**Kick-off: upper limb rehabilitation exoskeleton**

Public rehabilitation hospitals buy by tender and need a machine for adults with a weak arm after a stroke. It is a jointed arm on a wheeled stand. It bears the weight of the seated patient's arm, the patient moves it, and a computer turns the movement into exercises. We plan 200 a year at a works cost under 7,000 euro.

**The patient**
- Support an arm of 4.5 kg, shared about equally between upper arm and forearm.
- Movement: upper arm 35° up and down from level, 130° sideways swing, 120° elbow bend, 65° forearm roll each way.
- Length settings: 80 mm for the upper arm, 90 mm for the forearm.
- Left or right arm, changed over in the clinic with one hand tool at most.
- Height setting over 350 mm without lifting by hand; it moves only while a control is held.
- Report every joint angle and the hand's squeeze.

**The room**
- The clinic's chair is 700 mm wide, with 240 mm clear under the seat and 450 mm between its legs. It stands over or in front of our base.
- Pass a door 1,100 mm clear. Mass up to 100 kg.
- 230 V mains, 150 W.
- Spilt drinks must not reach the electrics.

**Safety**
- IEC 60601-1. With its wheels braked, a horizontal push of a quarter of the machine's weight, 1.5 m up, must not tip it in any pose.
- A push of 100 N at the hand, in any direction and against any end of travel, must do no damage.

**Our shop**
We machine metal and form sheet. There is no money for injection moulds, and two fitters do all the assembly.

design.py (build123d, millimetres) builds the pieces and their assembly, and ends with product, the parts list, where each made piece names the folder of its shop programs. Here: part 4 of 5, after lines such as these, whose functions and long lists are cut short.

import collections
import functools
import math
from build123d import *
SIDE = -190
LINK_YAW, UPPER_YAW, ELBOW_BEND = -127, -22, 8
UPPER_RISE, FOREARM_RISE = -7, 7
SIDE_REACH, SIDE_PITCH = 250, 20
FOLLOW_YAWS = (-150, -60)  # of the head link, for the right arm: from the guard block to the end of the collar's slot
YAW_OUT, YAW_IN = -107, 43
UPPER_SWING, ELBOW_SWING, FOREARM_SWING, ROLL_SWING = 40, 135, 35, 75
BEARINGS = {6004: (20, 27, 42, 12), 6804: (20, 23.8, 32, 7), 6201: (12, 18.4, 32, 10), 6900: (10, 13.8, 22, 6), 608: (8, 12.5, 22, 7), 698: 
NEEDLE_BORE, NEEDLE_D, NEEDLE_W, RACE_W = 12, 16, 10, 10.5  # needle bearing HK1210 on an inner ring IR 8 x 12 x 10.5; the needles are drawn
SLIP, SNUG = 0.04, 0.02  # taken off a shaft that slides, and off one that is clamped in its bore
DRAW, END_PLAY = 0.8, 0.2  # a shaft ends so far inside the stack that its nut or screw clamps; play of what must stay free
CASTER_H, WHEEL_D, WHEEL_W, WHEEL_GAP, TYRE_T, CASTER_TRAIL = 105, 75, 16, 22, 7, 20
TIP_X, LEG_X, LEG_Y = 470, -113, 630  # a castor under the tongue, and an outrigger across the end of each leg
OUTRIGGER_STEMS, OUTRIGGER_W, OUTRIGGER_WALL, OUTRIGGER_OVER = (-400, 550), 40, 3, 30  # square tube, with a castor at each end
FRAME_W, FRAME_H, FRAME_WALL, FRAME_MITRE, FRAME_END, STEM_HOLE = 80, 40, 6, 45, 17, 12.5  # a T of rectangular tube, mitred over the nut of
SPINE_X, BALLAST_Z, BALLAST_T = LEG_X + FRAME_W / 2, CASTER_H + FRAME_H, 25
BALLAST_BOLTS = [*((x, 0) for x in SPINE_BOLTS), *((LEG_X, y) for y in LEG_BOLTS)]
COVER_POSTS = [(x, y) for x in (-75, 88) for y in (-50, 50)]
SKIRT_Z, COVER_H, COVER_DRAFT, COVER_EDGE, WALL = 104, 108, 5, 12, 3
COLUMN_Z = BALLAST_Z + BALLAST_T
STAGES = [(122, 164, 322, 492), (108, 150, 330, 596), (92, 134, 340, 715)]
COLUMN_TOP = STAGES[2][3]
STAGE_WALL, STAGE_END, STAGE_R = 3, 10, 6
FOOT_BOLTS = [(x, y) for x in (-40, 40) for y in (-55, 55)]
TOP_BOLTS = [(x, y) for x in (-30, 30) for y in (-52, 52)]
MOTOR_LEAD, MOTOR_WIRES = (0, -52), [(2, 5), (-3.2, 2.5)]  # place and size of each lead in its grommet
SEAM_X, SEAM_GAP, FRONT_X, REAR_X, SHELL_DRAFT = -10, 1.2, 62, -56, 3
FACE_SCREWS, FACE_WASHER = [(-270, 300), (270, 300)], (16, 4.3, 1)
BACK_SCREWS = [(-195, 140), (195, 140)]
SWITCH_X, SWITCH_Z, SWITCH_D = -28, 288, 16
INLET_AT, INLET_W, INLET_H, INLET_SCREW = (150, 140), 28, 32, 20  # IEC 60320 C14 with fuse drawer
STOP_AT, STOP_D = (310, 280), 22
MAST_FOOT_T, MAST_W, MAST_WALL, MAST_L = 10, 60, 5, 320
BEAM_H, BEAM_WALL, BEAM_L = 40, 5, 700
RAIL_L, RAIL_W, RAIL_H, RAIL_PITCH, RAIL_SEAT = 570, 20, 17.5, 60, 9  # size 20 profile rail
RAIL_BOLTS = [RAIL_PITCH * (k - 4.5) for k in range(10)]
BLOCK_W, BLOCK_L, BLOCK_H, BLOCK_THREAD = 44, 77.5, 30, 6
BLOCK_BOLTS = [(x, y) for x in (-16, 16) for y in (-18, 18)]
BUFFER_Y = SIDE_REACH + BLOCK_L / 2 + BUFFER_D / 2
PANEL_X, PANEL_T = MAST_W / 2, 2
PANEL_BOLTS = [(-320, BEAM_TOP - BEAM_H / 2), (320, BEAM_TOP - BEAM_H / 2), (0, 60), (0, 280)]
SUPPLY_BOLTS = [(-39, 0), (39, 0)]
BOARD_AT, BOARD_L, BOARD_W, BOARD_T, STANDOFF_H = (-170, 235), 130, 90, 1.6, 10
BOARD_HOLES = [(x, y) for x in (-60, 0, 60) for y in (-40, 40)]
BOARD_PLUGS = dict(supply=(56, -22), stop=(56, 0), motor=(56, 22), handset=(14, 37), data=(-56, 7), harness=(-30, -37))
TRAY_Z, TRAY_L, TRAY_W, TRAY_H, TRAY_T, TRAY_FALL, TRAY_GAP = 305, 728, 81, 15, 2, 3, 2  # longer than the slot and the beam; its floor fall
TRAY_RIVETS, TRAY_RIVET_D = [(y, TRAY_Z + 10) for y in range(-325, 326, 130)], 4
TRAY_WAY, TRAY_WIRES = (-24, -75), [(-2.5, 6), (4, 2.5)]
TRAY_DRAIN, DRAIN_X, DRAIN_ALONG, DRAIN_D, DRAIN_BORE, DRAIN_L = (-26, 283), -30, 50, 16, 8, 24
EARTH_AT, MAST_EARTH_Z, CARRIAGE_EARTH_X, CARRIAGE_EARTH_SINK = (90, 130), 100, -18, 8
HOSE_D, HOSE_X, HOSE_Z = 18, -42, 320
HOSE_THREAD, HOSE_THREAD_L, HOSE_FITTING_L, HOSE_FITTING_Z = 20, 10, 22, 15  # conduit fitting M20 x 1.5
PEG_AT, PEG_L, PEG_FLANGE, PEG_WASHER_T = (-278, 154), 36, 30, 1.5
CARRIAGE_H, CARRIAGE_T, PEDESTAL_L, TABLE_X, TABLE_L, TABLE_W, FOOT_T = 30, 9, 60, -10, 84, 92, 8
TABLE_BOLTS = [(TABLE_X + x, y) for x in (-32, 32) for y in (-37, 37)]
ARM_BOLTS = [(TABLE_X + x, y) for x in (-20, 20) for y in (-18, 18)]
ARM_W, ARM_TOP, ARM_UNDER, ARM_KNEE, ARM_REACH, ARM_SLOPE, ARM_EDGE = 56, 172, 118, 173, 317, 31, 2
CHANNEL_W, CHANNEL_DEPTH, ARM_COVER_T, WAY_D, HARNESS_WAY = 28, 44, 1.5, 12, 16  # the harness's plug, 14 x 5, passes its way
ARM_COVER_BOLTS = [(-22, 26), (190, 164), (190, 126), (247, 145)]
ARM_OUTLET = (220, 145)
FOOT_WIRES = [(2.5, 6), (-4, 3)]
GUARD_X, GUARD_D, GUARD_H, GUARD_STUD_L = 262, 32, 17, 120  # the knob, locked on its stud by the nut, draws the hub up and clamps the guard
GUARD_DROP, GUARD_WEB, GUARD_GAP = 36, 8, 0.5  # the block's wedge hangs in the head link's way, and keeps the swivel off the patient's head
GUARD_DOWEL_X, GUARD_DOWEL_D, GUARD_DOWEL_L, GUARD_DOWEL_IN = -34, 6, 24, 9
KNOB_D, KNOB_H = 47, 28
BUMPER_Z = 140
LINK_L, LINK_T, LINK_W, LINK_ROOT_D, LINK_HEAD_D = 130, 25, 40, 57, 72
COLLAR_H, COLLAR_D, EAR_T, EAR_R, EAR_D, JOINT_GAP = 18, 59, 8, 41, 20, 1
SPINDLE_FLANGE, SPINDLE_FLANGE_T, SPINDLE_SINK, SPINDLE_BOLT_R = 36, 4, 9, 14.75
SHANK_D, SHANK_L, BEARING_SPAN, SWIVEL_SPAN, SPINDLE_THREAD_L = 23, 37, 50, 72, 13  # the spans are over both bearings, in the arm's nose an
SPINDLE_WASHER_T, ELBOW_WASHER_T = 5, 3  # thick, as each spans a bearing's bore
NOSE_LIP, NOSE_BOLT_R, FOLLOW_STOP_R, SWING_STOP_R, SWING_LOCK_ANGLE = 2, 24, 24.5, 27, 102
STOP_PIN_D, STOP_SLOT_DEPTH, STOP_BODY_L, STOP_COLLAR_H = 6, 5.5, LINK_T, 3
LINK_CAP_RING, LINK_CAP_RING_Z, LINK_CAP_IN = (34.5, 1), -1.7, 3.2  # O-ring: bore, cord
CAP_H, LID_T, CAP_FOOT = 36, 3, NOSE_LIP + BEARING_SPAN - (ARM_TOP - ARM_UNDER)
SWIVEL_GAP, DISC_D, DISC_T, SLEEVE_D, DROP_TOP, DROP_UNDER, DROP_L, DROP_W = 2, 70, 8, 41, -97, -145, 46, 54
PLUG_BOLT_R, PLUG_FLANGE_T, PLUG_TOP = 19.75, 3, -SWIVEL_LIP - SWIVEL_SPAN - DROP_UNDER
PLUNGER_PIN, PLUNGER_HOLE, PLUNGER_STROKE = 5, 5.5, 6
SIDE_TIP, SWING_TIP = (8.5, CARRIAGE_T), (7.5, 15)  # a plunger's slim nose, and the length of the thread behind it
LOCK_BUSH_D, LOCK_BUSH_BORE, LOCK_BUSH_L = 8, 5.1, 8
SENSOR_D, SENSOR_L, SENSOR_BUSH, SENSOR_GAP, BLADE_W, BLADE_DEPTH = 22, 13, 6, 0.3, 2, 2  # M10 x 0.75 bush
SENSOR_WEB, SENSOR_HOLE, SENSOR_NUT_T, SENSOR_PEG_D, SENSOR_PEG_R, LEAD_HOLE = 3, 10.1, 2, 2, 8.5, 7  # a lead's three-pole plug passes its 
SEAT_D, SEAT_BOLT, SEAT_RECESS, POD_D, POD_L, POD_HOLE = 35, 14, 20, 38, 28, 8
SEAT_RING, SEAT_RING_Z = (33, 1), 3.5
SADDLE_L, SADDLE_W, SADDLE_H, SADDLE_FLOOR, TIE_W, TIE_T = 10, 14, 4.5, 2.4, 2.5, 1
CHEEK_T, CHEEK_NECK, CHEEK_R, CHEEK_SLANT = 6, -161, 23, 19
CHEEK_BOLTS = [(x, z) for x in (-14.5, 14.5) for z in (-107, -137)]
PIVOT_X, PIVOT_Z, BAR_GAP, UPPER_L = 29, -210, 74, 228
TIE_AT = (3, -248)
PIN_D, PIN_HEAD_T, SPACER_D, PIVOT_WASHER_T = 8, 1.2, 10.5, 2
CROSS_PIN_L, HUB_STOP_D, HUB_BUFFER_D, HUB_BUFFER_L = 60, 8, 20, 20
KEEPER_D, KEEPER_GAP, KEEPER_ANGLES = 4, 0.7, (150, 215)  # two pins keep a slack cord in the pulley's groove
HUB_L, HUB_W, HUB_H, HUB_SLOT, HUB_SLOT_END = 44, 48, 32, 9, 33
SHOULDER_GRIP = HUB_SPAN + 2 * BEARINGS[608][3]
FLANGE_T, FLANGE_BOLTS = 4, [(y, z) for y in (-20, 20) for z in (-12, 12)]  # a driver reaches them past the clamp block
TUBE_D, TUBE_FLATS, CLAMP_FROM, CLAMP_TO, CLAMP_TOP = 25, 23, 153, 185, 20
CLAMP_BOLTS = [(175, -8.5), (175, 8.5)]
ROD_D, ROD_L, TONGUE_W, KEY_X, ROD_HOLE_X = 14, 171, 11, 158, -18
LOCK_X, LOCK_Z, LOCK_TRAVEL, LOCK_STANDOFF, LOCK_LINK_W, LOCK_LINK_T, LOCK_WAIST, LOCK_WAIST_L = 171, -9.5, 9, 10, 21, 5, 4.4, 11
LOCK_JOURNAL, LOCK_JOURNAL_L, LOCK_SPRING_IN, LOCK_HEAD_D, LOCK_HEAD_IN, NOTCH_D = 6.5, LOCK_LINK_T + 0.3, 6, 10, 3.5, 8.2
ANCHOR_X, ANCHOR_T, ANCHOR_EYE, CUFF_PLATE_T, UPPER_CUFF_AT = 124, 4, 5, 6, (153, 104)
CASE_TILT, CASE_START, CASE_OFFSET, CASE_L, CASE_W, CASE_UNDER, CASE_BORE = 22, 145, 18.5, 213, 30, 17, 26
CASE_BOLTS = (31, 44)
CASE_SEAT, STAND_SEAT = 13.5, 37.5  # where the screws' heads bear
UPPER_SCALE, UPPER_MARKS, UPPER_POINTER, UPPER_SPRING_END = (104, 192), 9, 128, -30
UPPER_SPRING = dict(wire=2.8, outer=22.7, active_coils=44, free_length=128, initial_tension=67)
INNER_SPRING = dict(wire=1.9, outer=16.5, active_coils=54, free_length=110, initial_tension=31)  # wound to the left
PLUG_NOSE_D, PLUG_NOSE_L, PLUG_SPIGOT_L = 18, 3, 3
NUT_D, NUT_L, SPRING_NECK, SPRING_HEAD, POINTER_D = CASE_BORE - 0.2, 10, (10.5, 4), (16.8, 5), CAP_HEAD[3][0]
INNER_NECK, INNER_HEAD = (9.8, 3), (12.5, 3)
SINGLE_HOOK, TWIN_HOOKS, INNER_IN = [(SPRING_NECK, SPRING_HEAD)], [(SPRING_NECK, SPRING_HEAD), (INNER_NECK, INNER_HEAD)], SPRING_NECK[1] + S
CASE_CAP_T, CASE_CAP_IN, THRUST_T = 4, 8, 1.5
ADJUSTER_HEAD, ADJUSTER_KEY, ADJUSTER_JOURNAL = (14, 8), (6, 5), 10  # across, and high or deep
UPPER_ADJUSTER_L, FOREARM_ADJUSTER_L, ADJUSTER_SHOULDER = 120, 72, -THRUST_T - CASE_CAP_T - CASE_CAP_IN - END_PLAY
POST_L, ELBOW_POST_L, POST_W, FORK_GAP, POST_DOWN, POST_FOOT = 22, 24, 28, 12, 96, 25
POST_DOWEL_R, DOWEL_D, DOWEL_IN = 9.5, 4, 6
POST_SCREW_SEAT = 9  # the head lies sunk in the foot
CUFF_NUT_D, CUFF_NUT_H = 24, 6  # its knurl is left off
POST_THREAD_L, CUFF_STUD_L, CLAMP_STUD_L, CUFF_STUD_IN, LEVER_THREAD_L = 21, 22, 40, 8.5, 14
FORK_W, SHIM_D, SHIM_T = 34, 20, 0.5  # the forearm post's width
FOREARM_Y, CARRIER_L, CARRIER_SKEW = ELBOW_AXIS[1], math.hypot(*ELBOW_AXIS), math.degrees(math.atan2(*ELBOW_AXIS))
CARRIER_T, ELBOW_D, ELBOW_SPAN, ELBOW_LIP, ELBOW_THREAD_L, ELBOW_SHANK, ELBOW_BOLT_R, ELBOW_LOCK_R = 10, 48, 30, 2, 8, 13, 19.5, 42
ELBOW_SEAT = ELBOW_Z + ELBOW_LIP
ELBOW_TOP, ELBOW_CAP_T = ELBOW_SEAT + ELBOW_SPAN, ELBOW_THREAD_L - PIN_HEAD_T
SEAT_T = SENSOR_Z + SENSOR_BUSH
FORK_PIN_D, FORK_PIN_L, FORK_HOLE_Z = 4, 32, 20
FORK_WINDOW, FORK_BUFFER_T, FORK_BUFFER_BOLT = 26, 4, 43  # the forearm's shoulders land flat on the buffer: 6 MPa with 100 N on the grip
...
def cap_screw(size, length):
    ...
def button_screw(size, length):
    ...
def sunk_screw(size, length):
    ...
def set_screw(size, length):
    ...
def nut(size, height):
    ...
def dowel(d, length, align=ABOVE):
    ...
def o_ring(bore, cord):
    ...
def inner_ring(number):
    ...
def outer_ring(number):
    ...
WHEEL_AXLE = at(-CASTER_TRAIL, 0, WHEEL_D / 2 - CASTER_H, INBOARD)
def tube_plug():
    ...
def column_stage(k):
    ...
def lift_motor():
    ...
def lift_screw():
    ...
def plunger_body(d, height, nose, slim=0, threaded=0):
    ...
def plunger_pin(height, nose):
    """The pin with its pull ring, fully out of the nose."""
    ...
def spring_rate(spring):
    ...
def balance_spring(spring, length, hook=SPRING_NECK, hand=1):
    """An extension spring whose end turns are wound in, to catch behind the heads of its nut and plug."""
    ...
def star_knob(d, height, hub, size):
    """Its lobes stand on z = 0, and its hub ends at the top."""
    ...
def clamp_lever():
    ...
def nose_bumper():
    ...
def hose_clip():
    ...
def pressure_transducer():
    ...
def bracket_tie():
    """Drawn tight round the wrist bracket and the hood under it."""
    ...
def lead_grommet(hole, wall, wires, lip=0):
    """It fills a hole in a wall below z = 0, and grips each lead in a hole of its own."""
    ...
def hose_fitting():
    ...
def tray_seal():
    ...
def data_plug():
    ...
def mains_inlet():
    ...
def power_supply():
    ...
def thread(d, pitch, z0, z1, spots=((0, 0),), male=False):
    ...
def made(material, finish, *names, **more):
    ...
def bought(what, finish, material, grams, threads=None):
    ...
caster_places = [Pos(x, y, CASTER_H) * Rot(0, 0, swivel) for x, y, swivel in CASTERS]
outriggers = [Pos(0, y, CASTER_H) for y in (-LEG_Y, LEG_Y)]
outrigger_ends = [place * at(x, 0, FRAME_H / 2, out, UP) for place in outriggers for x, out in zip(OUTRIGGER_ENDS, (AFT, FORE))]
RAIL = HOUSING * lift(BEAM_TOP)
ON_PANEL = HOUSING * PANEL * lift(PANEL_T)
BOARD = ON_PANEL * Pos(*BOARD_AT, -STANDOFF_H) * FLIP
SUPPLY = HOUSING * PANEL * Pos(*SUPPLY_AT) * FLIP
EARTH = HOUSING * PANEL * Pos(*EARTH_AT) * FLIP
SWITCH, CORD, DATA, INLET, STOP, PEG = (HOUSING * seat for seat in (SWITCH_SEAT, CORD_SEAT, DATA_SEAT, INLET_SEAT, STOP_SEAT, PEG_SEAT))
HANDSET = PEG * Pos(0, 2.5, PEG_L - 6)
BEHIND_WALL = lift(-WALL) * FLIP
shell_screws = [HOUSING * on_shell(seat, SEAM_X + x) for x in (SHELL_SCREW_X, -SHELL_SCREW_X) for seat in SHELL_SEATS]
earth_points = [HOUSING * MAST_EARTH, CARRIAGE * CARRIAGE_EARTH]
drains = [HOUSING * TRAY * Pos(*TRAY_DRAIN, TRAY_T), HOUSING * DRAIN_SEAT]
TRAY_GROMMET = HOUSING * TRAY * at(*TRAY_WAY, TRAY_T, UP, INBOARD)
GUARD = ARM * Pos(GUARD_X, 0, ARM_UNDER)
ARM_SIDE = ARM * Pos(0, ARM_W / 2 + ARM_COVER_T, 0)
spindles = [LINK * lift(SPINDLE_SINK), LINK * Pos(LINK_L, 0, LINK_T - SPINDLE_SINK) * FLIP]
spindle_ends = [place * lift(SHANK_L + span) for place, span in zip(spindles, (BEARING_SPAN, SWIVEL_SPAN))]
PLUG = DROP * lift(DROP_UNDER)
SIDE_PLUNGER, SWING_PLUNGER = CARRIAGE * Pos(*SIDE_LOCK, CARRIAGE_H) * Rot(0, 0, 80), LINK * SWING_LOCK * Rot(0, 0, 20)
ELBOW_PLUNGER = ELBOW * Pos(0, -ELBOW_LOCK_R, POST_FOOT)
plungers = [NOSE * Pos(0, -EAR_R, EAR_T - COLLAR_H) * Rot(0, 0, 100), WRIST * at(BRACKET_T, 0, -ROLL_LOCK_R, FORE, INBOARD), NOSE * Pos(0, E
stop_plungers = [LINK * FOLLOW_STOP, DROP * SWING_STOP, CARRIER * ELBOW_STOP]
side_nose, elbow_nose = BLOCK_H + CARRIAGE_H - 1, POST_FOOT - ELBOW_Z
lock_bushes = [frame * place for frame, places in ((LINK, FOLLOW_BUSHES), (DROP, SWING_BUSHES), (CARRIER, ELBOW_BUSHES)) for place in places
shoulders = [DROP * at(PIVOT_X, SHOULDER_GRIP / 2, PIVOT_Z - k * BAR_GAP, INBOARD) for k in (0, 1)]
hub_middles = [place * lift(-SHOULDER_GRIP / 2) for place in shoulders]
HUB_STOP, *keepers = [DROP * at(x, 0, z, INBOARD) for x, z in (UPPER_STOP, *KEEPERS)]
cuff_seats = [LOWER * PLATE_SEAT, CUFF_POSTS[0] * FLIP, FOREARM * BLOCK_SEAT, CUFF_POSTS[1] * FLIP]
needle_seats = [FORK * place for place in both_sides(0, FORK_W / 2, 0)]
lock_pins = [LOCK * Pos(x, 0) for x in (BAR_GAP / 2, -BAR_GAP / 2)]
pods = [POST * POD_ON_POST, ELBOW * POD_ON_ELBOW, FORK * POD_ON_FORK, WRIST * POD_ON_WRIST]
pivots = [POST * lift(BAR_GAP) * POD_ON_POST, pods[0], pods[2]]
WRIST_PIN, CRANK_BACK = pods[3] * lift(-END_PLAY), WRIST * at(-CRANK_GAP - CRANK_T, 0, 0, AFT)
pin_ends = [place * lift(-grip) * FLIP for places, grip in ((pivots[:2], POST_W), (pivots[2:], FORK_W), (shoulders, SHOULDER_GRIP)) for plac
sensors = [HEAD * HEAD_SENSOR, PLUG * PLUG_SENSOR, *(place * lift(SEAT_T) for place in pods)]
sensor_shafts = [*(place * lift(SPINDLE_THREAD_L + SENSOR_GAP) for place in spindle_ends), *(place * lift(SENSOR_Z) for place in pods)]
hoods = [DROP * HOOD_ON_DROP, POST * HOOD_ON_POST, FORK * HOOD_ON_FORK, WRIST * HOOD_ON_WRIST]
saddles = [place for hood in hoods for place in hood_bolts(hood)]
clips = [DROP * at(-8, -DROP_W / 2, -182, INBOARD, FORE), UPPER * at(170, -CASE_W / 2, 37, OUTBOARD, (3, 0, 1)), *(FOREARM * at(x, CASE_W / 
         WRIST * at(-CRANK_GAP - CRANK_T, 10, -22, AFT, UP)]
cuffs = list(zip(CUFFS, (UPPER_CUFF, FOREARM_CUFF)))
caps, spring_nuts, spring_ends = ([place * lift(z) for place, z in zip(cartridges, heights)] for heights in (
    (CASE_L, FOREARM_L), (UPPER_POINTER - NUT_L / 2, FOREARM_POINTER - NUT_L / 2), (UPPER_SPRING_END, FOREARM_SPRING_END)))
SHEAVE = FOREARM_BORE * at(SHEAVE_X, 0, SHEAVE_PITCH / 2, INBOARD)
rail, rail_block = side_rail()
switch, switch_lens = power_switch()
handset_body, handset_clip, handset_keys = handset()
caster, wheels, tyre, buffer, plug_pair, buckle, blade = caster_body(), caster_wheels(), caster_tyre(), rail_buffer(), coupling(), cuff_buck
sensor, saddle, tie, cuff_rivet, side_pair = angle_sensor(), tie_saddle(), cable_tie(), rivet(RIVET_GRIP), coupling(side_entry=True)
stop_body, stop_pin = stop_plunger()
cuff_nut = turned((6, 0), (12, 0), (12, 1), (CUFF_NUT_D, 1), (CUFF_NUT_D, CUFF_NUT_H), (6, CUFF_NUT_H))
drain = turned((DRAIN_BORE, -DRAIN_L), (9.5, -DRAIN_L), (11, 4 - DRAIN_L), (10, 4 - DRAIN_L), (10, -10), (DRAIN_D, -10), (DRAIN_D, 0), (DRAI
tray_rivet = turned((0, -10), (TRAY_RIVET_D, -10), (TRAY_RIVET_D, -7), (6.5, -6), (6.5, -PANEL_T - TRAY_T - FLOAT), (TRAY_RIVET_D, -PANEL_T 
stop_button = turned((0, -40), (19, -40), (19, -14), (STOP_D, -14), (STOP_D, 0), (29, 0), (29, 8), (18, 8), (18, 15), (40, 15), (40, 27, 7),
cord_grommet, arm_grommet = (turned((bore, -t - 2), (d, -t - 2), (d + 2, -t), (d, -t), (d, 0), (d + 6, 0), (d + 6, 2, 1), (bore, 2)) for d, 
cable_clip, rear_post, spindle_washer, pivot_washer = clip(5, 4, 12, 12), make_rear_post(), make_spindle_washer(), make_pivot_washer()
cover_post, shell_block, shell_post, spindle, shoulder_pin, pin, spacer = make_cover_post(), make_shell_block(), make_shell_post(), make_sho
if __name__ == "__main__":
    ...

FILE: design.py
    hub, bar, rod, lock_pin, lock_spring, seat, pod = make_bar_hub(), make_outer_bar(), make_sliding_rod(), make_lock_pin(), make_lock_spring(), make_sensor_seat(), make_sensor_cap()
    case_cap, gib, outrigger, stem_boss, end_plug = make_case_cap(), make_slide_gib(), make_outrigger(), make_stem_boss(), tube_plug()
    upper_span = UPPER_POINTER - NUT_L / 2 - UPPER_SPRING_END
    pod_grommet = lead_grommet(LEAD_HOLE, 2, [(0, 3)], 1)

    def pairs(places, span, width, inset=0):
        """The places of two rings that lie so far inside the ends of a stack, which reaches down from each place."""
        return [place * lift(-z) for place in places for z in (inset + width, span - inset)]

    cheek_bearings, pivot_bearings, wrist_bearings = (pairs(places, span, BEARINGS[number][3]) for places, span, number in (
        (shoulders, SHOULDER_GRIP, 608), (pivots[:2], POST_W, 698), ([WRIST_PIN], WRIST_SPAN, 6900)))
    pivot_spacers = pairs(pivots[:2], POST_W, (POST_W - TONGUE_W) / 2 - BEARINGS[698][3], BEARINGS[698][3])

    assembly = Compound(children=[
        lift(CASTER_H) * make_base_spine(),  # Base spine-1
        Pos(LEG_X, 0, CASTER_H) * Rot(0, 0, 90) * make_leg_tube(),  # Leg tube-1
        *[place * outrigger for place in outriggers],  # Outrigger
        *[place * Pos(x, 0) * stem_boss for place in outriggers for x in OUTRIGGER_STEMS],  # Stem boss
        *[place * end_plug for place in outrigger_ends],  # Tube plug
        *[place * caster for place in caster_places],  # Caster
        *[place * WHEEL_AXLE * wheels for place in caster_places],  # Caster wheels
        *[place * WHEEL_AXLE * lift(z) * tyre for place in caster_places for z in (WHEEL_GAP / 2, -WHEEL_GAP / 2 - WHEEL_W)],  # Caster tyre
        at(TIP_X, 0, CASTER_H + FRAME_WALL) * nut(12, 10.8),  # Caster nut-1
        lift(BALLAST_Z) * make_ballast(),  # Ballast-1
        *[at(*spot, COLUMN_Z) * cap_screw(8, 35) for spot in BALLAST_BOLTS],  # Ballast screw
        lift(STAGES[0][3] - STAGES[0][2]) * column_stage(0),  # Column outer-1
        lift(STAGES[1][3] - STAGES[1][2]) * column_stage(1),  # Column middle-1
        lift(STAGES[2][3] - STAGES[2][2]) * column_stage(2),  # Column inner-1
        lift(COLUMN_TOP - STAGE_END) * lift_motor(),  # Lift motor-1
        lift(COLUMN_TOP - STAGE_END) * lift_screw(),  # Lift spindle-1
        *[at(*spot, BALLAST_Z, DOWN) * cap_screw(8, 35) for spot in FOOT_BOLTS],  # Column screw
        *[at(*spot, COLUMN_Z) * cover_post for spot in COVER_POSTS],  # Cover post
        lift(SKIRT_Z) * make_base_cover(),  # Base cover-1
        *[at(*spot, SKIRT_Z + COVER_H) * button_screw(4, 10) for spot in COVER_POSTS],  # Cover screw
        HOUSING * make_mast_foot(),  # Mast foot-1
        HOUSING * Pos(*MOTOR_LEAD, MAST_FOOT_T) * lead_grommet(WAY_D, MAST_FOOT_T, MOTOR_WIRES),  # Motor grommet-1
        HOUSING * lift(MAST_FOOT_T) * make_mast(),  # Mast-1
        RAIL * lift(-BEAM_H / 2) * make_cross_beam(),  # Cross beam-1
        *[HOUSING * at(*spot, MAST_FOOT_T) * cap_screw(8, 20) for spot in TOP_BOLTS],  # Mast screw
        RAIL * rail,  # Rail-1
        *[RAIL * at(0, y, RAIL_SEAT) * cap_screw(5, 16) for y in RAIL_BOLTS],  # Rail screw
        RAIL * Pos(0, SIDE) * rail_block,  # Rail block-1
        *[RAIL * Pos(0, y) * buffer for y in (-BUFFER_Y, BUFFER_Y)],  # Rail buffer
        HOUSING * PANEL * make_panel(),  # Panel-1
        *[ON_PANEL * Pos(*spot) * button_screw(5, 8) for spot in PANEL_BOLTS],  # Panel screw
        *[BOARD * Pos(*spot, -STANDOFF_H) * ring(4.2, 3, STANDOFF_H) for spot in BOARD_HOLES],  # Standoff
        BOARD * make_main_board(),  # Main board-1
        *[BOARD * Pos(*spot, BOARD_T) * button_screw(3, 8) for spot in BOARD_HOLES],  # Board screw
        SUPPLY * power_supply(),  # Power supply-1
        *[SUPPLY * Pos(*spot, -PANEL_T) * FLIP * button_screw(3, 6) for spot in SUPPLY_BOLTS],  # Supply screw
        HOUSING * TRAY * make_drip_gutter(),  # Drip gutter-1
        HOUSING * TRAY * tray_seal(),  # Gutter seal-1
        *[ON_PANEL * Pos(*spot) * tray_rivet for spot in TRAY_RIVETS],  # Gutter rivet
        TRAY_GROMMET * lead_grommet(HARNESS_WAY, TRAY_T, TRAY_WIRES, 2),  # Gutter grommet-1
        *[place * drain for place in drains],  # Drain fitting

        *[place * lift(-wall) * FLIP * ring(DRAIN_D + 4, DRAIN_D, 4) for place, wall in zip(drains, (TRAY_T, WALL))],  # Drain nut
        ON_PANEL * Pos(*EARTH_AT) * button_screw(4, 12),  # Earth screw-1
        *[EARTH * lift(z) * nut(4, 3.2) for z in (0, 3.2)],  # Earth nut
        *[place * button_screw(4, 8) for place in earth_points],  # Bonding screw
        HOUSING * HOSE_CLIP * hose_clip(),  # Hose clip-1
        HOUSING * HOSE_CLIP * lift(-HOSE_X - (MAST_W + HOSE_D) / 2) * sunk_screw(4, 8),  # Clip screw-1
        *[HOUSING * place * shell_block for place in SHELL_SEATS],  # Shell block
        *[ON_PANEL * Pos(*spot) * button_screw(4, 10) for spot in shell_block_bolts()],  # Block screw
        *[ON_PANEL * Pos(*spot) * shell_post for spot in FACE_SCREWS],  # Shell post
        *[ON_PANEL * Pos(*spot, -PANEL_T) * FLIP * button_screw(4, 10) for spot in FACE_SCREWS],  # Block screw
        *[ON_PANEL * Pos(*spot, -PANEL_T) * FLIP * rear_post for spot in BACK_SCREWS],  # Rear post
        *[ON_PANEL * Pos(*spot) * button_screw(4, 10) for spot in BACK_SCREWS],  # Block screw
        HOUSING * make_front_shell(),  # Front shell-1
        HOUSING * make_rear_shell(),  # Rear shell-1
        *[place * button_screw(4, 10) for place in shell_screws],  # Shell screw
        *[HOUSING * at(FRONT_X, *spot, FORE) * ring(*FACE_WASHER) for spot in FACE_SCREWS],  # Face washer
        *[HOUSING * at(FRONT_X + FACE_WASHER[2], *spot, FORE) * button_screw(4, 10) for spot in FACE_SCREWS],  # Shell screw
        *[HOUSING * at(REAR_X, *spot, AFT) * button_screw(4, 10) for spot in BACK_SCREWS],  # Shell screw
        SWITCH * switch,  # Power switch-1
        SWITCH * switch_lens,  # Switch lens-1
        DATA * data_plug(),  # Data plug-1
        *[place * BEHIND_WALL * ring(SWITCH_D + 4, SWITCH_D, 4) for place in (SWITCH, DATA)],  # Ring nut
        STOP * stop_button,  # Stop button-1
        STOP * BEHIND_WALL * ring(STOP_D + 6, STOP_D, 6),  # Stop button nut-1
        INLET * mains_inlet(),  # Mains inlet-1
        *[INLET * Pos(x, 0, 4) * button_screw(3, 10) for x in (-INLET_SCREW, INLET_SCREW)],  # Inlet screw
        *[INLET * Pos(x, 0) * BEHIND_WALL * nut(3, 2.4) for x in (-INLET_SCREW, INLET_SCREW)],  # Inlet nut
        CORD * cord_grommet,  # Cord grommet-1
        PEG * make_handset_peg(),  # Handset peg-1
        PEG * BEHIND_WALL * ring(PEG_FLANGE, 4.3, PEG_WASHER_T),  # Peg washer-1
        PEG * BEHIND_WALL * lift(PEG_WASHER_T) * button_screw(4, 12),  # Peg screw-1
        HANDSET * handset_body,  # Handset-1
        HANDSET * handset_clip,  # Handset clip-1
        HANDSET * handset_keys,  # Handset keys-1
        CARRIAGE * make_carriage(),  # Carriage-1
        CARRIAGE * HOSE_FITTING * hose_fitting(),  # Hose fitting-1
        *[CARRIAGE * Pos(*spot, CARRIAGE_H - 10) * cap_screw(5, 25) for spot in BLOCK_BOLTS],  # Carriage screw
        SIDE_PLUNGER * plunger_body(16, 15, side_nose, *SIDE_TIP),  # Side plunger-1
        SIDE_PLUNGER * plunger_pin(15, side_nose),  # Side plunger pin-1
        ARM * lift(-FOOT_T) * make_foot_plate(),  # Foot plate-1
        ARM * lead_grommet(HARNESS_WAY, FOOT_T, FOOT_WIRES),  # Foot grommet-1
        *[ARM * at(*spot, -FOOT_T, DOWN) * sunk_screw(6, 20) for spot in ARM_BOLTS],  # Arm screw
        *[ARM * Pos(*spot) * cap_screw(6, 16) for spot in TABLE_BOLTS],  # Foot screw
        ARM * make_swing_arm(),  # Swing arm-1
        ARM_SIDE * at(0, 0, 0, OUTBOARD, FORE) * make_arm_cover(),  # Arm cover-1
        *[ARM_SIDE * at(x, 0, z, INBOARD) * button_screw(3, 8) for x, z in ARM_COVER_BOLTS],  # Arm cover screw
        ARM_SIDE * at(ARM_OUTLET[0], 0, ARM_OUTLET[1], INBOARD) * arm_grommet,  # Arm grommet-1
        ARM * Pos(ARM_REACH, 0, BUMPER_Z) * nose_bumper(),  # Nose bumper-1
        GUARD * make_guard_hub(),  # Guard hub-1
        GUARD * make_guard_pad(),  # Guard pad-1
        ARM * GUARD_DOWEL * lift(-GUARD_DOWEL_IN) * dowel(GUARD_DOWEL_D, GUARD_DOWEL_L),  # Guard dowel-1
        GUARD * lift(GUARD_STUD_L - GUARD_H) * dowel(8, GUARD_STUD_L, BELOW),  # Guard stud-1
        ARM * Pos(GUARD_X, 0, ARM_TOP) * star_knob(KNOB_D, KNOB_H, 24, 8),  # Star knob-1
        ARM * Pos(GUARD_X, 0, ARM_TOP + KNOB_H) * nut(8, 6.8),  # Guard nut-1
        NOSE * lift(-COLLAR_H) * make_lock_collar(),  # Lock collar-1
        *[NOSE * lift(-COLLAR_H) * place * sunk_screw(3, 25) for place in COLLAR_BOLTS],  # Collar screw
        *[place * plunger_body(12, 12, EAR_T) for place in plungers],  # Plunger
        *[place * lift(PLUNGER_STROKE) * plunger_pin(12, EAR_T) for place in plungers],  # Plunger pin
        HEAD * make_head_cap(),  # Head cap-1
        HEAD * CAP_LEAD * FLIP * ring(LEAD_HOLE + 0.2, 3, 9),  # Cap grommet-1
        HEAD * lift(CAP_H) * make_head_lid(),  # Head lid-1
        *[HEAD * place * sunk_screw(3, 45) for place in ring_of(3, NOSE_BOLT_R, CAP_H + LID_T, start=60)],  # Lid screw
        LINK * make_head_link(),  # Head link-1
        spindles[0] * spindle,  # Shoulder spindle-1
        spindles[1] * make_swivel_spindle(),  # Swivel spindle-1
        *[place * bolt * button_screw(3, 10) for place in spindles for bolt in ring_of(3, SPINDLE_BOLT_R, -SPINDLE_FLANGE_T, DOWN)],  # Spindle screw
        *[spindles[0] * lift(SHANK_L + z) * inner_ring(6004) for z in (0, BEARING_SPAN - BEARINGS[6004][3])],  # Nose bearing inner
        *[spindles[0] * lift(SHANK_L + z) * outer_ring(6004) for z in (0, BEARING_SPAN - BEARINGS[6004][3])],  # Nose bearing outer
        spindles[0] * lift(SHANK_L + BEARINGS[6004][3]) * make_nose_spacer(),  # Nose spacer-1
        spindles[0] * lift(SHANK_L + BEARINGS[6004][3]) * make_nose_sleeve(),  # Nose sleeve-1
        *[spindles[1] * lift(SHANK_L + z) * inner_ring(6804) for z in (0, SWIVEL_SPAN - BEARINGS[6804][3])],  # Swivel bearing inner
        *[spindles[1] * lift(SHANK_L + z) * outer_ring(6804) for z in (0, SWIVEL_SPAN - BEARINGS[6804][3])],  # Swivel bearing outer
        spindles[1] * lift(SHANK_L + BEARINGS[6804][3]) * make_swivel_spacer(),  # Swivel spacer-1
        spindles[1] * lift(SHANK_L + BEARINGS[6804][3]) * make_swivel_sleeve(),  # Swivel sleeve-1
        *[place * spindle_washer for place in spindle_ends],  # Spindle washer
        *[place * lift(SPINDLE_WASHER_T) * nut(12, 6) for place in spindle_ends],  # Spindle nut
        *[place * stop_body for place in stop_plungers],  # Stop plunger
        *[place * stop_pin for place in stop_plungers],  # Stop plunger pin
        *[place * FLIP * ring(LOCK_BUSH_D, LOCK_BUSH_BORE, LOCK_BUSH_L) for place in lock_bushes],  # Lock bush
        LINK * Pos(LINK_L, 0, LINK_T) * make_link_cap(),  # Link cap-1
        LINK * Pos(LINK_L, 0, LINK_T + LINK_CAP_RING_Z) * o_ring(*LINK_CAP_RING),  # Link cap ring-1
        SWING_PLUNGER * plunger_body(12, 12, LINK_T, *SWING_TIP),  # Swivel plunger-1
        SWING_PLUNGER * lift(PLUNGER_STROKE) * plunger_pin(12, LINK_T),  # Swivel plunger pin-1
        DROP * make_swivel_barrel(),  # Swivel barrel-1
        PLUG * make_swivel_plug(),  # Swivel plug-1
        *[PLUG * place * button_screw(3, 10) for place in ring_of(2, PLUG_BOLT_R, -PLUG_FLANGE_T, DOWN, 90)],  # Plug screw
        DROP * at(0, -DROP_W / 2, 0, OUTBOARD, FORE) * make_outer_cheek(),  # Outer cheek-1
        DROP * at(0, DROP_W / 2, 0, OUTBOARD, FORE) * make_inner_cheek(),  # Inner cheek-1
        *[DROP * both_sides(x, DROP_W / 2 + CHEEK_T, z)[k] * sunk_screw(4, 16) for k in (0, 1) for x, z in CHEEK_BOLTS],  # Cheek screw
        DROP * at(TIE_AT[0], -DROP_W / 2, TIE_AT[1], INBOARD) * make_cheek_tie(),  # Cheek tie-1
        *[DROP * place * cap_screw(4, 12) for place in both_sides(TIE_AT[0], DROP_W / 2 + CHEEK_T, TIE_AT[1])],  # Tie screw
        HUB_STOP * lift(-CROSS_PIN_L / 2) * dowel(HUB_STOP_D, CROSS_PIN_L),  # Hub stop pin-1
        *[place * ring(HUB_BUFFER_D, HUB_STOP_D - END_PLAY, HUB_BUFFER_L) for place in pairs([HUB_STOP * lift(HUB_W / 2)], HUB_W, HUB_BUFFER_L)],  # Hub buffer
        *[place * lift(-CROSS_PIN_L / 2) * dowel(KEEPER_D, CROSS_PIN_L) for place in keepers],  # Keeper pin
        *[place * shoulder_pin for place in shoulders],  # Shoulder pin
        *[place * inner_ring(608) for place in cheek_bearings],  # Cheek bearing inner
        *[place * outer_ring(608) for place in cheek_bearings],  # Cheek bearing outer
        *[place * lift(PIVOT_WASHER_T) * cap_screw(5, 10) for place in pin_ends[3:]],  # Shoulder screw
        hub_middles[0] * make_shoulder_pulley(),  # Shoulder pulley-1
        hub_middles[0] * make_pulley_bush(),  # Pulley bush-1
        hub_middles[0] * lift(-BEARINGS[6900][3] / 2) * inner_ring(6900),  # Pulley bearing inner-1
        hub_middles[0] * lift(-BEARINGS[6900][3] / 2) * outer_ring(6900),  # Pulley bearing outer-1
        hub_middles[1] * lift(-HUB_SLOT / 2) * make_slot_disc(),  # Slot disc-1
        *[place * hub for place in BARS],  # Bar hub
        *[place * bar for place in BARS],  # Outer bar
        *[place * at(HUB_L + FLANGE_T, *spot, FORE) * cap_screw(4, 12) for place in BARS for spot in FLANGE_BOLTS],  # Flange screw
        *[place * Pos(UPPER_L, 0) * rod for place in BARS],  # Sliding rod
        *[place * at(KEY_X, ROD_D / 2 + 8.3, 0, INBOARD) * set_screw(4, 10) for place in BARS],  # Rod stop screw
        *[place * FLIP * lock_pin for place in lock_pins],  # Lock pin
        *[place * FLIP * lock_spring for place in lock_pins],  # Lock spring
        LOCK * make_lock_link(),  # Lock link-1
        LOCK * lift(LOCK_LINK_T) * make_lock_knob(),  # Lock knob-1
        LOCK * FLIP * button_screw(4, 12),  # Knob screw-1
        *[place * lift(LOCK_JOURNAL_L) * ring(14, 4.3, 1.2) for place in lock_pins],  # Lock washer
        *[place * lift(LOCK_JOURNAL_L + 1.2) * cap_screw(4, 8) for place in lock_pins],  # Lock screw
        UPPER * make_case_stand(),  # Case stand-1
        *[UPPER * Pos(*spot, CLAMP_TOP + STAND_SEAT) * cap_screw(5, 45) for spot in CLAMP_BOLTS],  # Stand screw
        CASE * make_spring_case(),  # Spring case-1
        *[CASE * Pos(x, 0, -CASE_SEAT) * sunk_screw(4, 12) for x in CASE_BOLTS],  # Case screw
        *[place * case_cap for place in caps],  # Case cap
        *[place * Pos(0, 0, -CASE_CAP_IN / 2) * Rot(-90, 0, 0) * lift((CASE_BORE - SLIP) / 2 + 4) * set_screw(3, 4) for place in caps],  # Cap set screw
        *[place * lift(CASE_CAP_T) * ring(16, ADJUSTER_JOURNAL + 0.2, THRUST_T) for place in caps],  # Thrust washer
        caps[0] * lift(CASE_CAP_T + THRUST_T) * make_upper_adjuster(),  # Upper adjuster-1
        caps[1] * lift(CASE_CAP_T + THRUST_T) * make_forearm_adjuster(),  # Forearm adjuster-1
        *[place * lift(-CASE_CAP_IN - END_PLAY) * FLIP * nut(8, 6.8) for place in caps],  # Collar nut
        spring_nuts[0] * make_upper_nut(),  # Upper nut-1
        spring_nuts[1] * make_spring_nut(),  # Spring nut-1
        *[place * side * cap_screw(3, 4) for place in spring_nuts for side in POINTERS_ON_NUT],  # Pointer
        spring_ends[0] * balance_spring(UPPER_SPRING, upper_span),  # Upper spring-1
        spring_ends[0] * lift(INNER_IN) * balance_spring(INNER_SPRING, upper_span - 2 * INNER_IN, INNER_NECK, -1),  # Inner spring-1
        spring_ends[1] * balance_spring(FOREARM_SPRING, FOREARM_POINTER - NUT_L / 2 - FOREARM_SPRING_END),  # Forearm spring-1
        spring_ends[0] * FLIP * make_upper_plug(),  # Upper plug-1
        spring_ends[0] * lift(-PLUG_SPIGOT_L) * make_spring_sheath(),  # Spring sheath-1
        spring_ends[1] * FLIP * make_rope_plug(),  # Rope plug-1
        LOWER * lift(CLAMP_TOP) * make_cord_anchor(),  # Cord anchor-1
        *[LOWER * Pos(*spot, CLAMP_TOP + ANCHOR_T) * button_screw(5, 12) for spot in CLAMP_BOLTS],  # Anchor screw
        LOWER * lift(-HUB_H / 2 - CUFF_PLATE_T) * make_cuff_plate(),  # Cuff plate-1
        POST * make_elbow_post(),  # Elbow post-1
        CARRIER * make_elbow_carrier(),  # Elbow carrier-1
        CARRIER * ELBOW_BUFFER * buffer,  # Elbow buffer-1
        ELBOW * make_elbow_spindle(),  # Elbow spindle-1
        *[ELBOW * lift(ELBOW_SEAT + z) * inner_ring(6201) for z in (0, ELBOW_SPAN - BEARINGS[6201][3])],  # Elbow bearing inner
        *[ELBOW * lift(ELBOW_SEAT + z) * outer_ring(6201) for z in (0, ELBOW_SPAN - BEARINGS[6201][3])],  # Elbow bearing outer
        ELBOW * lift(ELBOW_SEAT + BEARINGS[6201][3]) * make_elbow_spacer(),  # Elbow spacer-1
        ELBOW * lift(ELBOW_SEAT + BEARINGS[6201][3]) * make_elbow_sleeve(),  # Elbow sleeve-1
        ELBOW * lift(ELBOW_TOP) * make_elbow_washer(),  # Elbow washer-1
        ELBOW * lift(ELBOW_TOP + ELBOW_WASHER_T) * nut(8, 4),  # Elbow nut-1
        ELBOW * make_elbow_barrel(),  # Elbow barrel-1
        ELBOW * lift(ELBOW_TOP) * make_elbow_cap(),  # Elbow cap-1
        *[pods[1] * place * sunk_screw(3, 16) for place in ring_of(3, ELBOW_BOLT_R, 0, start=90)],  # Elbow cap screw
        ELBOW_PLUNGER * plunger_body(12, 12, elbow_nose),  # Elbow plunger-1
        ELBOW_PLUNGER * lift(PLUNGER_STROKE) * plunger_pin(12, elbow_nose),  # Elbow plunger pin-1
        FORK * make_forearm_post(),  # Forearm post-1
        *[frame * at(0, 0, POST_SCREW_SEAT - POST_FOOT - POST_DOWN, DOWN) * cap_screw(8, 35) for frame in (POST, FORK)],  # Post screw
        *[frame * place * lift(-DOWEL_IN) * dowel(DOWEL_D, 2 * DOWEL_IN) for frame in (POST, FORK) for place in POST_DOWELS],  # Post dowel
        FORK * ROPE_PIN * FLIP * lift((FORK_W - FORK_PIN_L) / 2) * dowel(FORK_PIN_D, FORK_PIN_L),  # Post pin-1
        FORK * FORK_BUFFER * make_fork_buffer(),  # Fork buffer-1
        *[FORK * FORK_BUFFER * place * lift(FORK_BUFFER_T) * button_screw(3, 10) for place in FORK_BUFFER_BOLTS],  # Buffer screw
        *[place * pin for place in pivots[:2]],  # Pivot pin
        pivots[2] * make_forearm_pin(),  # Forearm pin-1
        *[place * pivot_washer for place in pin_ends],  # Pivot washer
        *[place * lift(PIVOT_WASHER_T) * button_screw(5, 10) for place in (*pin_ends[:3], CRANK_BACK)],  # Pivot screw
        *[place * inner_ring(698) for place in pivot_bearings],  # Pivot bearing inner
        *[place * outer_ring(698) for place in pivot_bearings],  # Pivot bearing outer
        *[place * spacer for place in pivot_spacers],  # Pivot spacer
        *[place * lift(-RACE_W) * ring(NEEDLE_BORE, PIN_D, RACE_W) for place in needle_seats],  # Forearm bearing inner
        *[place * lift(END_PLAY / 2 - NEEDLE_W) * ring(NEEDLE_D, NEEDLE_BORE + SLIP, NEEDLE_W) for place in needle_seats],  # Forearm bearing outer
        *[place * lift(-RACE_W) * ring(SHIM_D, NEEDLE_BORE + 0.1, SHIM_T) for place in needle_seats],  # Fork washer
        FOREARM * make_forearm_case(),  # Forearm case-1
        SHEAVE * make_forearm_pulley(),  # Forearm pulley-1
        SHEAVE * lift(-SHEAVE_PIN_L / 2) * dowel(6, SHEAVE_PIN_L),  # Pulley pin-1
        FOREARM * make_cuff_block(),  # Cuff block-1
        *[FOREARM * place * gib for place in GIBS],  # Slide gib
        *[FOREARM * place * button_screw(4, 22) for place in gib_bolts(-GIB_H)],  # Gib screw
        FOREARM * at(CUFF_X, FOREARM_Y, SLIDE_Z - BRACKET_T, DOWN, AFT) * clamp_lever(),  # Clamp lever-1
        WRIST * make_wrist_bracket(),  # Wrist bracket-1
        WRIST * make_grip_crank(),  # Grip crank-1
        WRIST * at(6, 0, -ROLL_STOP_R, AFT) * dowel(4, 12),  # Roll stop pin-1
        WRIST_PIN * make_wrist_pin(),  # Wrist pin-1
        *[place * inner_ring(6900) for place in wrist_bearings],  # Wrist bearing inner
        *[place * outer_ring(6900) for place in wrist_bearings],  # Wrist bearing outer

        wrist_bearings[1] * lift(BEARINGS[6900][3]) * make_wrist_sleeve(),  # Wrist sleeve-1
        CRANK_BACK * ring(15, 5.3, PIVOT_WASHER_T),  # Wrist washer-1
        GRIP * make_grip_core(),  # Grip core-1
        GRIP * lift(GRIP_COLLAR_H) * make_grip_sleeve(),  # Grip sleeve-1
        GRIP * lift(TRANSDUCER_ROOM) * pressure_transducer(),  # Pressure transducer-1
        GRIP * GRIP_LEAD * FLIP * ring(LEAD_HOLE + 0.2, 5, 12),  # Grip grommet-1
        *[GRIP * at(x, 0, -CRANK_T, DOWN) * sunk_screw(5, 20) for x in (-GRIP_BOLT, GRIP_BOLT)],  # Grip screw
        CUFF_POSTS[0] * make_upper_post(),  # Upper post-1
        CUFF_POSTS[1] * make_cuff_post(),  # Cuff post-1
        *[seat * place * lift(-DOWEL_IN) * dowel(DOWEL_D, 2 * DOWEL_IN) for seat in cuff_seats for place in CUFF_DOWELS],  # Cuff dowel
        *[place * FLIP * lift(CUFF_STUD_IN) * dowel(6, CUFF_STUD_L, BELOW) for place in cuff_seats[:3]],  # Cuff stud
        CUFF_POSTS[1] * lift(CUFF_STUD_IN) * dowel(6, CLAMP_STUD_L, BELOW),  # Clamp stud-1
        *[place * lift(plate) * cuff_nut for place, plate in zip(cuff_seats, (CUFF_PLATE_T, CUFF_PLATE_T, CUFF_BLOCK_T))],  # Cuff nut
        CUFFS[0] * make_upper_shell(),  # Upper shell-1
        CUFFS[0] * make_upper_band(),  # Upper band-1
        CUFFS[0] * make_upper_strap(),  # Upper strap-1
        CUFFS[0] * make_upper_pad(),  # Upper pad-1
        CUFFS[1] * make_cuff_shell(),  # Cuff shell-1
        CUFFS[1] * make_cuff_band(),  # Cuff band-1
        CUFFS[1] * make_cuff_strap(),  # Cuff strap-1
        CUFFS[1] * make_cuff_pad(),  # Cuff pad-1
        *[place * Pos(x, 0, CUFF_T) * button_screw(4, 8) for place in CUFFS for x in CUFF_BOLTS],  # Cuff screw
        *[place * hole * cuff_rivet for place, cuff in cuffs for hole in rivet_holes(cuff)],  # Cuff rivet
        *[place * lift(buckle_height(cuff)) * buckle for place, cuff in cuffs],  # Cuff buckle
        *[place * seat for place in pods],  # Sensor seat
        *[place * lift(SEAT_RING_Z) * o_ring(*SEAT_RING) for place in pods],  # Seat ring
        *[bolt * cap_screw(3, 12) for place in sensors[2:] for bolt in seat_bolts(place)],  # Seat screw
        *[place * sensor for place in sensors],  # Angle sensor
        *[place * blade for place in sensor_shafts],  # Sensor shaft
        *[place * lift(-SENSOR_WEB) * FLIP * nut(10, SENSOR_NUT_T) for place in sensors],  # Sensor nut
        *[place * pod for place in pods],  # Sensor cap
        *[place * Pos(0, -POD_HOLE, POD_L) * pod_grommet for place in pods],  # Sensor grommet
        *[place * lift(SADDLE_H) * plug_pair for place in (hoods[0], hoods[3])],  # Harness plug
        *[place * lift(SADDLE_H) * side_pair for place in hoods[1:3]],  # Elbow plug
        *[place * saddle for place in saddles],  # Tie saddle
        *[place * lift(SADDLE_FLOOR) * sunk_screw(3, 8) for place in saddles],  # Saddle screw
        *[place * tie for place in saddles],  # Cable tie
        hoods[3] * Pos(TIE_W, 0) * bracket_tie(),  # Bracket tie-1
        *[place * cable_clip for place in clips],  # Cable clip
    ])

    COLUMN = "three-stage lifting column with gear motor and self-locking lead screw, 24 V 5 A, 2000 N, stroke 400, with end switches"
    CASTER = "twin-wheel castor 75 with brake, M12 stem"
    GUIDE = "profile rail guide HGR20 x 570 with block HGH20CA"
    SENSOR = "Hall angle sensor 22 mm, 5 V, absolute, bladed 6 mm shaft, locating peg, three-pole socket"
    SPRING = "extension spring {wire} x {outer} of music wire DH with coned ends, free length {free_length}, {rate:.2f} N/mm, initial tension {initial_tension} N"
    HAND_SWITCH = "two-button hold-to-run handset 24 V with coiled cord"
    LIT_SWITCH = "lit two-pole latching switch 250 V 5 A, 16 mm hole, with insulating boot"
    PLUNGERS = [f"spring index plunger M10x1 with pull ring, hardened pin 5, nose {nose}" + ", with rest position" * (nose < side_nose) for nose in (side_nose, EAR_T, LINK_T, elbow_nose)]  # ordered to length
    STOP_PLUNGER = "spring index plunger M10x1 x 25 with knob, hardened pin 6"
    NEEDLES = "drawn-cup needle bearing HK1210 with inner ring IR 8 x 12 x 10.5, C0 6.2 kN"  # 100 N sideways on the grip put 1.7 kN on each
    WHITE, SILVER, BLACK, GREY, STEEL = "#f1efec paint", "#dedcdc anodised aluminium", "black plastic", "#a9a7b4 plastic", "stainless steel"
    ROPE, HARNESS, CORD_GREY, LEAD_BLACK, EARTH_WIRE = "white fabric", "#b4b2c0 plastic", "#9aa0b0 plastic", "black rubber", "green plastic"
    PLUGS = ("Harness plug", "Elbow plug", "Elbow plug 2", "Harness plug 2")
    elevation = [-UPPER_SWING - UPPER_RISE, UPPER_SWING - UPPER_RISE]
    pitch = [-FOREARM_SWING - FOREARM_RISE, FOREARM_SWING - FOREARM_RISE]
    side = [-SIDE_REACH - SIDE, SIDE_REACH - SIDE]
    swing = [YAW_OUT - UPPER_YAW, YAW_IN - UPPER_YAW]
    bend = [-ELBOW_BEND, ELBOW_SWING - ELBOW_BEND]
    follow = [yaw - LINK_YAW for yaw in FOLLOW_YAWS]
    upper_tension, forearm_tension = [x - UPPER_POINTER for x in UPPER_SCALE], [x - FOREARM_POINTER for x in FOREARM_SCALE]

    def plugged(name, order=1):
        """The run of a cable down to one of the board's plugs."""
        return "housing", BOARD * Pos(*BOARD_PLUGS[name]), *[(0, 0, 30), (0, 0, BOARD_T)][::order]

    def from_pod(body, k, *onward):
        """The run of a lead from a sensor's socket out through its cap."""
        return body, pods[k], (0, 0.5 - POD_HOLE, SEAT_T + SENSOR_L + 4), (0, -POD_HOLE, POD_L + 1), (0, -POD_HOLE, POD_L + 4), *onward

    product = {
        "name": "Upper limb rehabilitation exoskeleton",
        "yearly": 200,
        "pieces": {
            **made("mild steel S235", WHITE, "Base spine", "Leg tube", "Outrigger", "Stem boss"),
            **made("mild steel S235", "dark grey paint", "Ballast", threads=thread(8, 1.25, BALLAST_T, BALLAST_T - 14, COVER_POSTS)),
            **made("aluminium 6061-T6", "aluminium", "Cover post", threads=thread(8, 1.25, -2, -11, male=True)),
            **made("stainless steel 303", STEEL, "Guard hub", threads=thread(8, 1.25, -GUARD_WEB, -GUARD_H)),
            **made("mild steel S235", "black paint", "Mast foot", "Mast", "Cross beam"),
            **made("galvanised steel DX51D", "zinc steel", "Panel"),
            **made("ABS", "#f1efec plastic", "Base cover"),
            **made("ABS V0", "#f1efec plastic", "Front shell", "Rear shell", "Drip gutter"),
            **made("FR4", "green", "Main board"),
            **made("aluminium 6061-T6", "aluminium", "Shell block", "Shell post", "Rear post", "Nose spacer", "Swivel spacer", "Elbow spacer", "Sensor seat"),
            **made("aluminium 6061-T6", WHITE, "Swing arm", "Head cap"),
            **made("aluminium 5052-H32", WHITE, "Arm cover"),
            **made("aluminium 6061-T6", SILVER, "Handset peg", "Carriage", "Foot plate", "Lock collar", "Head link", "Head lid", "Swivel barrel", "Swivel plug", "Outer cheek", "Inner cheek", "Cheek tie",
                   "Bar hub", "Outer bar", "Case stand", "Spring case", "Case cap", "Upper plug", "Rope plug", "Elbow post", "Forearm post", "Elbow carrier", "Elbow barrel", "Forearm case",
                   "Lock link", "Lock knob", "Elbow cap", "Cuff plate", "Upper post", "Cuff post", "Cuff block", "Wrist bracket", "Grip crank", "Grip core"),
            **made("stainless steel 420", STEEL, "Shoulder spindle", "Swivel spindle", "Elbow spindle", "Shoulder pin", "Pivot pin", "Forearm pin", "Wrist pin", "Sliding rod", "Lock pin", "Spindle washer",
                   "Elbow washer", "Pivot washer"),  # cut from bar sold tempered, yield 500 MPa
            **made("stainless steel 303", STEEL, "Pivot spacer", "Pulley bush", "Nose sleeve", "Swivel sleeve", "Elbow sleeve", "Wrist sleeve"),
            **made("stainless steel 303", STEEL, "Upper adjuster", threads=thread(8, 1.25, ADJUSTER_SHOULDER - 2, -UPPER_ADJUSTER_L, male=True)),
            **made("stainless steel 303", STEEL, "Forearm adjuster", threads=thread(8, 1.25, ADJUSTER_SHOULDER - 2, -FOREARM_ADJUSTER_L, male=True)),
            **made("stainless steel 304", STEEL, "Cord anchor", "Upper shell", "Cuff shell"),
            **made("stainless steel 304", STEEL, "Lock spring"),
            **made("brass C360", "brass", "Shoulder pulley", "Slot disc"),
            **made("brass C360", "brass", "Spring nut", threads=thread(8, 1.25, NUT_L, -hooks_length(SINGLE_HOOK))),
            **made("brass C360", "brass", "Upper nut", threads=thread(8, 1.25, NUT_L, -hooks_length(TWIN_HOOKS))),
            **made("stainless steel 304", WHITE, "Spring sheath"),  # a white PTFE coat
            **made("acetal (POM)", "white plastic", "Forearm pulley", "Sensor cap", "Slide gib"),
            **made("acetal (POM)", BLACK, "Guard pad", "Link cap"),
            **made("silicone", "black rubber", "Grip sleeve"),
            **made("rubber", "#dedcdc rubber", "Fork buffer"),  # sheet of 90 Shore A
            **made("fabric", "black fabric", "Upper strap", "Cuff strap"),  # loop webbing, which closes on hook tape on the band
            **made("ABS", "white plastic", "Upper band", "Cuff band", flexible=True),
            **made("foam", "black foam", "Upper pad", "Cuff pad"),
            **{name: {"bought": what, "finish": STEEL} for what, names in {
                "ISO4762 M3x4": "Pointer", "ISO4762 M3x12": "Seat screw", "ISO4762 M4x8": "Lock screw", "ISO4762 M4x12": "Flange screw, Tie screw", "ISO4762 M5x10": "Shoulder screw",
                "ISO4762 M5x25": "Carriage screw", "ISO4762 M5x45": "Stand screw", "ISO4762 M6x16": "Foot screw", "ISO4762 M8x20": "Mast screw",
                "ISO4762 M8x35": "Ballast screw, Column screw, Post screw", "ISO4032 M12": "Caster nut",
                "ISO7380 M3x6": "Supply screw", "ISO7380 M3x8": "Board screw, Arm cover screw", "ISO7380 M3x10": "Inlet screw, Spindle screw, Plug screw, Buffer screw",
                "ISO7380 M4x8": "Cuff screw, Bonding screw", "ISO7380 M4x10": "Cover screw, Block screw, Shell screw", "ISO7380 M4x12": "Earth screw, Peg screw, Knob screw", "ISO7380 M4x22": "Gib screw",
                "ISO7380 M5x8": "Panel screw", "ISO7380 M5x10": "Pivot screw", "ISO7380 M5x12": "Anchor screw",
                "ISO10642 M3x8": "Saddle screw", "ISO10642 M3x16": "Elbow cap screw", "ISO10642 M3x25": "Collar screw", "ISO10642 M3x45": "Lid screw", "ISO10642 M4x8": "Clip screw", "ISO10642 M4x12": "Case screw",
                "ISO10642 M4x16": "Cheek screw", "ISO10642 M5x20": "Grip screw", "ISO10642 M6x20": "Arm screw",
                "ISO4026 M3x4": "Cap set screw", "ISO4026 M4x10": "Rod stop screw", f"RIVET {RIVET_D}x{RIVET_GRIP}": "Cuff rivet",
                f"ROD M8x{GUARD_STUD_L}": "Guard stud", "ISO4032 M3": "Inlet nut", "ISO4032 M4": "Earth nut", "ISO4032 M8": "Guard nut, Collar nut", "ISO4035 M8x1": "Elbow nut", "ISO4035 M12x1": "Spindle nut",
                f"STANDOFF M3x{STANDOFF_H}": "Standoff", f"ROD M6x{CUFF_STUD_L}": "Cuff stud", f"ROD M6x{CLAMP_STUD_L}": "Clamp stud",
                **{f"BEARING {number}": ", ".join(f"{name} bearing {which}" for name in names for which in ("inner", "outer")) for number, *names in (
                    (6004, "Nose"), (6804, "Swivel"), (6201, "Elbow"), (6900, "Wrist", "Pulley"), (608, "Cheek"), (698, "Pivot"))},
            }.items() for name in names.split(", ")},
            "Rail screw": {"bought": "ISO4762 M5x16", "finish": "blackened steel"},  # class 12.9; the other screws are A4-80
            **{name: bought(f"hardened and ground dowel pin ISO 8734 {d} x {length}", STEEL, "stainless steel 420", round(0.006 * d * d * length, 1)) for name, d, length in (
                ("Hub stop pin", HUB_STOP_D, CROSS_PIN_L), ("Keeper pin", KEEPER_D, CROSS_PIN_L), ("Post dowel", DOWEL_D, 2 * DOWEL_IN), ("Cuff dowel", DOWEL_D, 2 * DOWEL_IN),
                ("Post pin", FORK_PIN_D, FORK_PIN_L), ("Roll stop pin", 4, 12), ("Guard dowel", GUARD_DOWEL_D, GUARD_DOWEL_L))},
            "Pulley pin": bought(f"hardened and ground dowel pin ISO 8734 6 x {SHEAVE_PIN_L}", "blackened steel", "bearing steel 100Cr6", 5.3),
            **{name: {"bought": f"ORING {bore}x{cord}", "finish": "black rubber"} for name, (bore, cord) in (("Link cap ring", LINK_CAP_RING), ("Seat ring", SEAT_RING))},
            **{name: bought(SPRING.format(**spring, rate=spring_rate(spring)), "zinc steel", "spring steel", grams) for name, spring, grams in (
                ("Upper spring", UPPER_SPRING, 138), ("Inner spring", INNER_SPRING, 57), ("Forearm spring", FOREARM_SPRING, 86))},
            "Peg washer": bought("large plain washer 4.3 x 30 x 1.5", STEEL, "stainless steel 304", 8),
            "Wrist washer": bought("thick plain washer DIN 7349, 5.3 x 15 x 2", STEEL, "stainless steel 304", 2.4),
            "Lock bush": bought("hardened locating bush 5.1 x 8 x 8", STEEL, "stainless steel 420", 1.9),
            "Hub buffer": bought("polyurethane buffer sleeve 8 x 20 x 20, 92 Shore A", "#e8e2d0 rubber", "TPU", 6),
            "Forearm bearing inner": bought(NEEDLES, "steel", "bearing steel 100Cr6", 5),
            "Forearm bearing outer": bought(NEEDLES, "steel", "bearing steel 100Cr6", 4.6),
            "Fork washer": bought("polymer thrust washer 12 x 20 x 0.5", GREY, "acetal (POM)", 0.15),
            "Gutter rivet": {**bought("closed-end blind rivet ISO 15973 4 x 10", "aluminium", "aluminium", 0.6), "set": True},
            "Gutter seal": bought("polyurethane sealant, as a bead", "white rubber", "TPU", 4),
            "Drain fitting": bought("tank fitting M16x1 with gasket and barb for a 10 hose", "white plastic", "PA6", 3, thread(DRAIN_D, 1, 0, -10, male=True)),
            "Hose fitting": bought("straight conduit fitting M20x1.5 that locks in the ribs of 18 mm conduit", BLACK, "PA6", 8, thread(HOSE_THREAD, 1.5, 0, -HOSE_THREAD_L, male=True)),
            "Face washer": bought("large plain washer 4.3 x 16 x 1", STEEL, "stainless steel 304", 1.5),
            "Tie saddle": bought("screw-on saddle for a cable tie", "white plastic", "PA6", 0.5),
            **{name: bought("cable tie 2.5 x 160", "white plastic", "PA6", 0.3) for name in ("Cable tie", "Bracket tie")},
            "Hose clip": bought("screw-on saddle clip for 18 mm conduit", BLACK, "PA6", 2),
            "Cable clip": bought("self-adhesive cable clip for 4 to 5 mm", "white plastic", "PA6", 0.4),
            "Thrust washer": bought("PTFE-lined thrust washer 10 x 16 x 1.5", STEEL, "steel", 1.4),
            "Foot grommet": bought("split rubber strain-relief insert 16 x 8 for leads of 6 and 3", "black rubber", "rubber", 1.6),
            "Motor grommet": bought("split rubber sealing insert 12 x 10 for leads of 5 and 2.5", "black rubber", "rubber", 1.1),
            "Gutter grommet": bought("split rubber sealing grommet for a 16 hole and leads of 6 and 2.5", "black rubber", "rubber", 1.7),
            "Sensor grommet": bought("split rubber grommet for a 3 lead in a 7 hole", "black rubber", "rubber", 0.2),
            "Cap grommet": bought("split rubber sleeve grommet 7 x 3 x 9", "black rubber", "rubber", 0.2),
            "Grip grommet": bought("split rubber sleeve grommet 7 x 5 x 12", "black rubber", "rubber", 0.3),
            "Lock washer": bought("large plain washer 4.3 x 14 x 1.2", STEEL, "stainless steel 304", 1.5),
            "Caster": bought(CASTER, "#d9dadd plastic", "PA6", 170, thread(12, 1.75, 0, 20, male=True)),
            "Caster wheels": bought(CASTER, "white plastic", "PA6", 100),
            "Caster tyre": bought(CASTER, "dark grey rubber", "TPU", 25),
            "Tube plug": bought("soft ribbed end plug for square tube 40 x 40 x 3", "white rubber", "TPE", 14),
            "Column outer": bought(COLUMN, WHITE, "aluminium 6063-T6", 3400, thread(8, 1.25, 0, STAGE_END, FOOT_BOLTS)),
            "Column middle": bought(COLUMN, WHITE, "aluminium 6063-T6", 3300),
            "Column inner": bought(COLUMN, WHITE, "aluminium 6063-T6", 2400, thread(8, 1.25, STAGES[2][2], STAGES[2][2] - STAGE_END, TOP_BOLTS)),
            "Lift motor": bought(COLUMN, "zinc steel", "steel", 1700),
            "Lift spindle": bought(COLUMN, "steel", "steel C45", 460),
            "Rail": bought(GUIDE, "blackened steel", "bearing steel 100Cr6", 1280),
            "Rail block": bought(GUIDE, "blackened steel", "bearing steel 100Cr6", 300, thread(5, 0.8, BLOCK_H, BLOCK_H - BLOCK_THREAD, BLOCK_BOLTS)),
            **{name: bought("polyurethane buffer 16 x 22 with M6 stud", finish, "TPU", 9, thread(6, 1, 0, -10, male=True)) for name, finish in (("Rail buffer", "black rubber"), ("Elbow buffer", "#e8e2d0 rubber"))},
            "Side plunger": bought(PLUNGERS[0], "blackened steel", "steel", 38, thread(10, 1, 0, -CARRIAGE_T, male=True)),
            "Side plunger pin": bought(PLUNGERS[0], STEEL, "steel", 15),
            "Plunger": bought(PLUNGERS[1], STEEL, "stainless steel 303", 12, thread(10, 1, 0, -EAR_T, male=True)),
            "Plunger pin": bought(PLUNGERS[1], STEEL, "stainless steel 420", 7),
            "Swivel plunger": bought(PLUNGERS[2], STEEL, "stainless steel 303", 17, thread(10, 1, 0, -SWING_TIP[1], male=True)),
            "Swivel plunger pin": bought(PLUNGERS[2], STEEL, "stainless steel 420", 9),
            "Elbow plunger": bought(PLUNGERS[3], STEEL, "stainless steel 303", 15, thread(10, 1, 0, -elbow_nose, male=True)),
            "Elbow plunger pin": bought(PLUNGERS[3], STEEL, "stainless steel 420", 8),
            "Stop plunger": bought(STOP_PLUNGER, STEEL, "stainless steel 303", 11, thread(10, 1, 0, STOP_BODY_L, male=True)),
            "Stop plunger pin": bought(STOP_PLUNGER, STEEL, "stainless steel 420", 12),
            "Star knob": bought("star knob 47, M8 through", BLACK, "PA6-GF30", 32, thread(8, 1.25, 0, KNOB_H)),
            "Cuff nut": bought("flat knurled nut M6, 24 x 6", STEEL, "stainless steel 303", 17, thread(6, 1, 0, CUFF_NUT_H)),
            "Clamp lever": bought("adjustable clamping lever with steel bush M6", BLACK, "zinc", 35, thread(6, 1, 0, LEVER_THREAD_L)),
            "Nose bumper": bought("self-adhesive rubber pad 24 x 38 x 4", "black rubber", "rubber", 4),
            "Angle sensor": bought(SENSOR, BLACK, "aluminium", 14, thread(10, 0.75, 0, -SENSOR_BUSH, male=True)),
            "Sensor nut": bought("panel nut M10x0.75, 12 across flats", "brass", "brass C360", 0.8, thread(10, 0.75, 0, SENSOR_NUT_T)),
            "Sensor shaft": bought(SENSOR, STEEL, "stainless steel 303", 3),
            "Pressure transducer": bought("pressure transducer 0 to 1 bar, 5 V, M5 port with seal, three-pole socket", STEEL, "stainless steel 304", 14, thread(5, 0.8, 0, 6, male=True)),
            "Harness plug": bought("D-sub 9 plug and socket in hoods", GREY, "ABS", 30),
            "Elbow plug": bought("D-sub 9 plug and socket in hoods, one with side entry", GREY, "ABS", 30),
            "Cuff buckle": bought("strap loop 52 x 10", "chrome", "zinc", 12),
            "Power supply": bought("enclosed medical power supply 230 V to 24 V 150 W, with terminal cover", "aluminium", "aluminium", 480, thread(3, 0.5, 0, 6, SUPPLY_BOLTS)),
            "Mains inlet": bought("IEC C14 mains inlet with two fuses T2A 250 V and insulating boot", BLACK, "PA6 V0", 22),
            "Power switch": bought(LIT_SWITCH, BLACK, "PC V0", 10, thread(SWITCH_D, 1, 0, -14, male=True)),
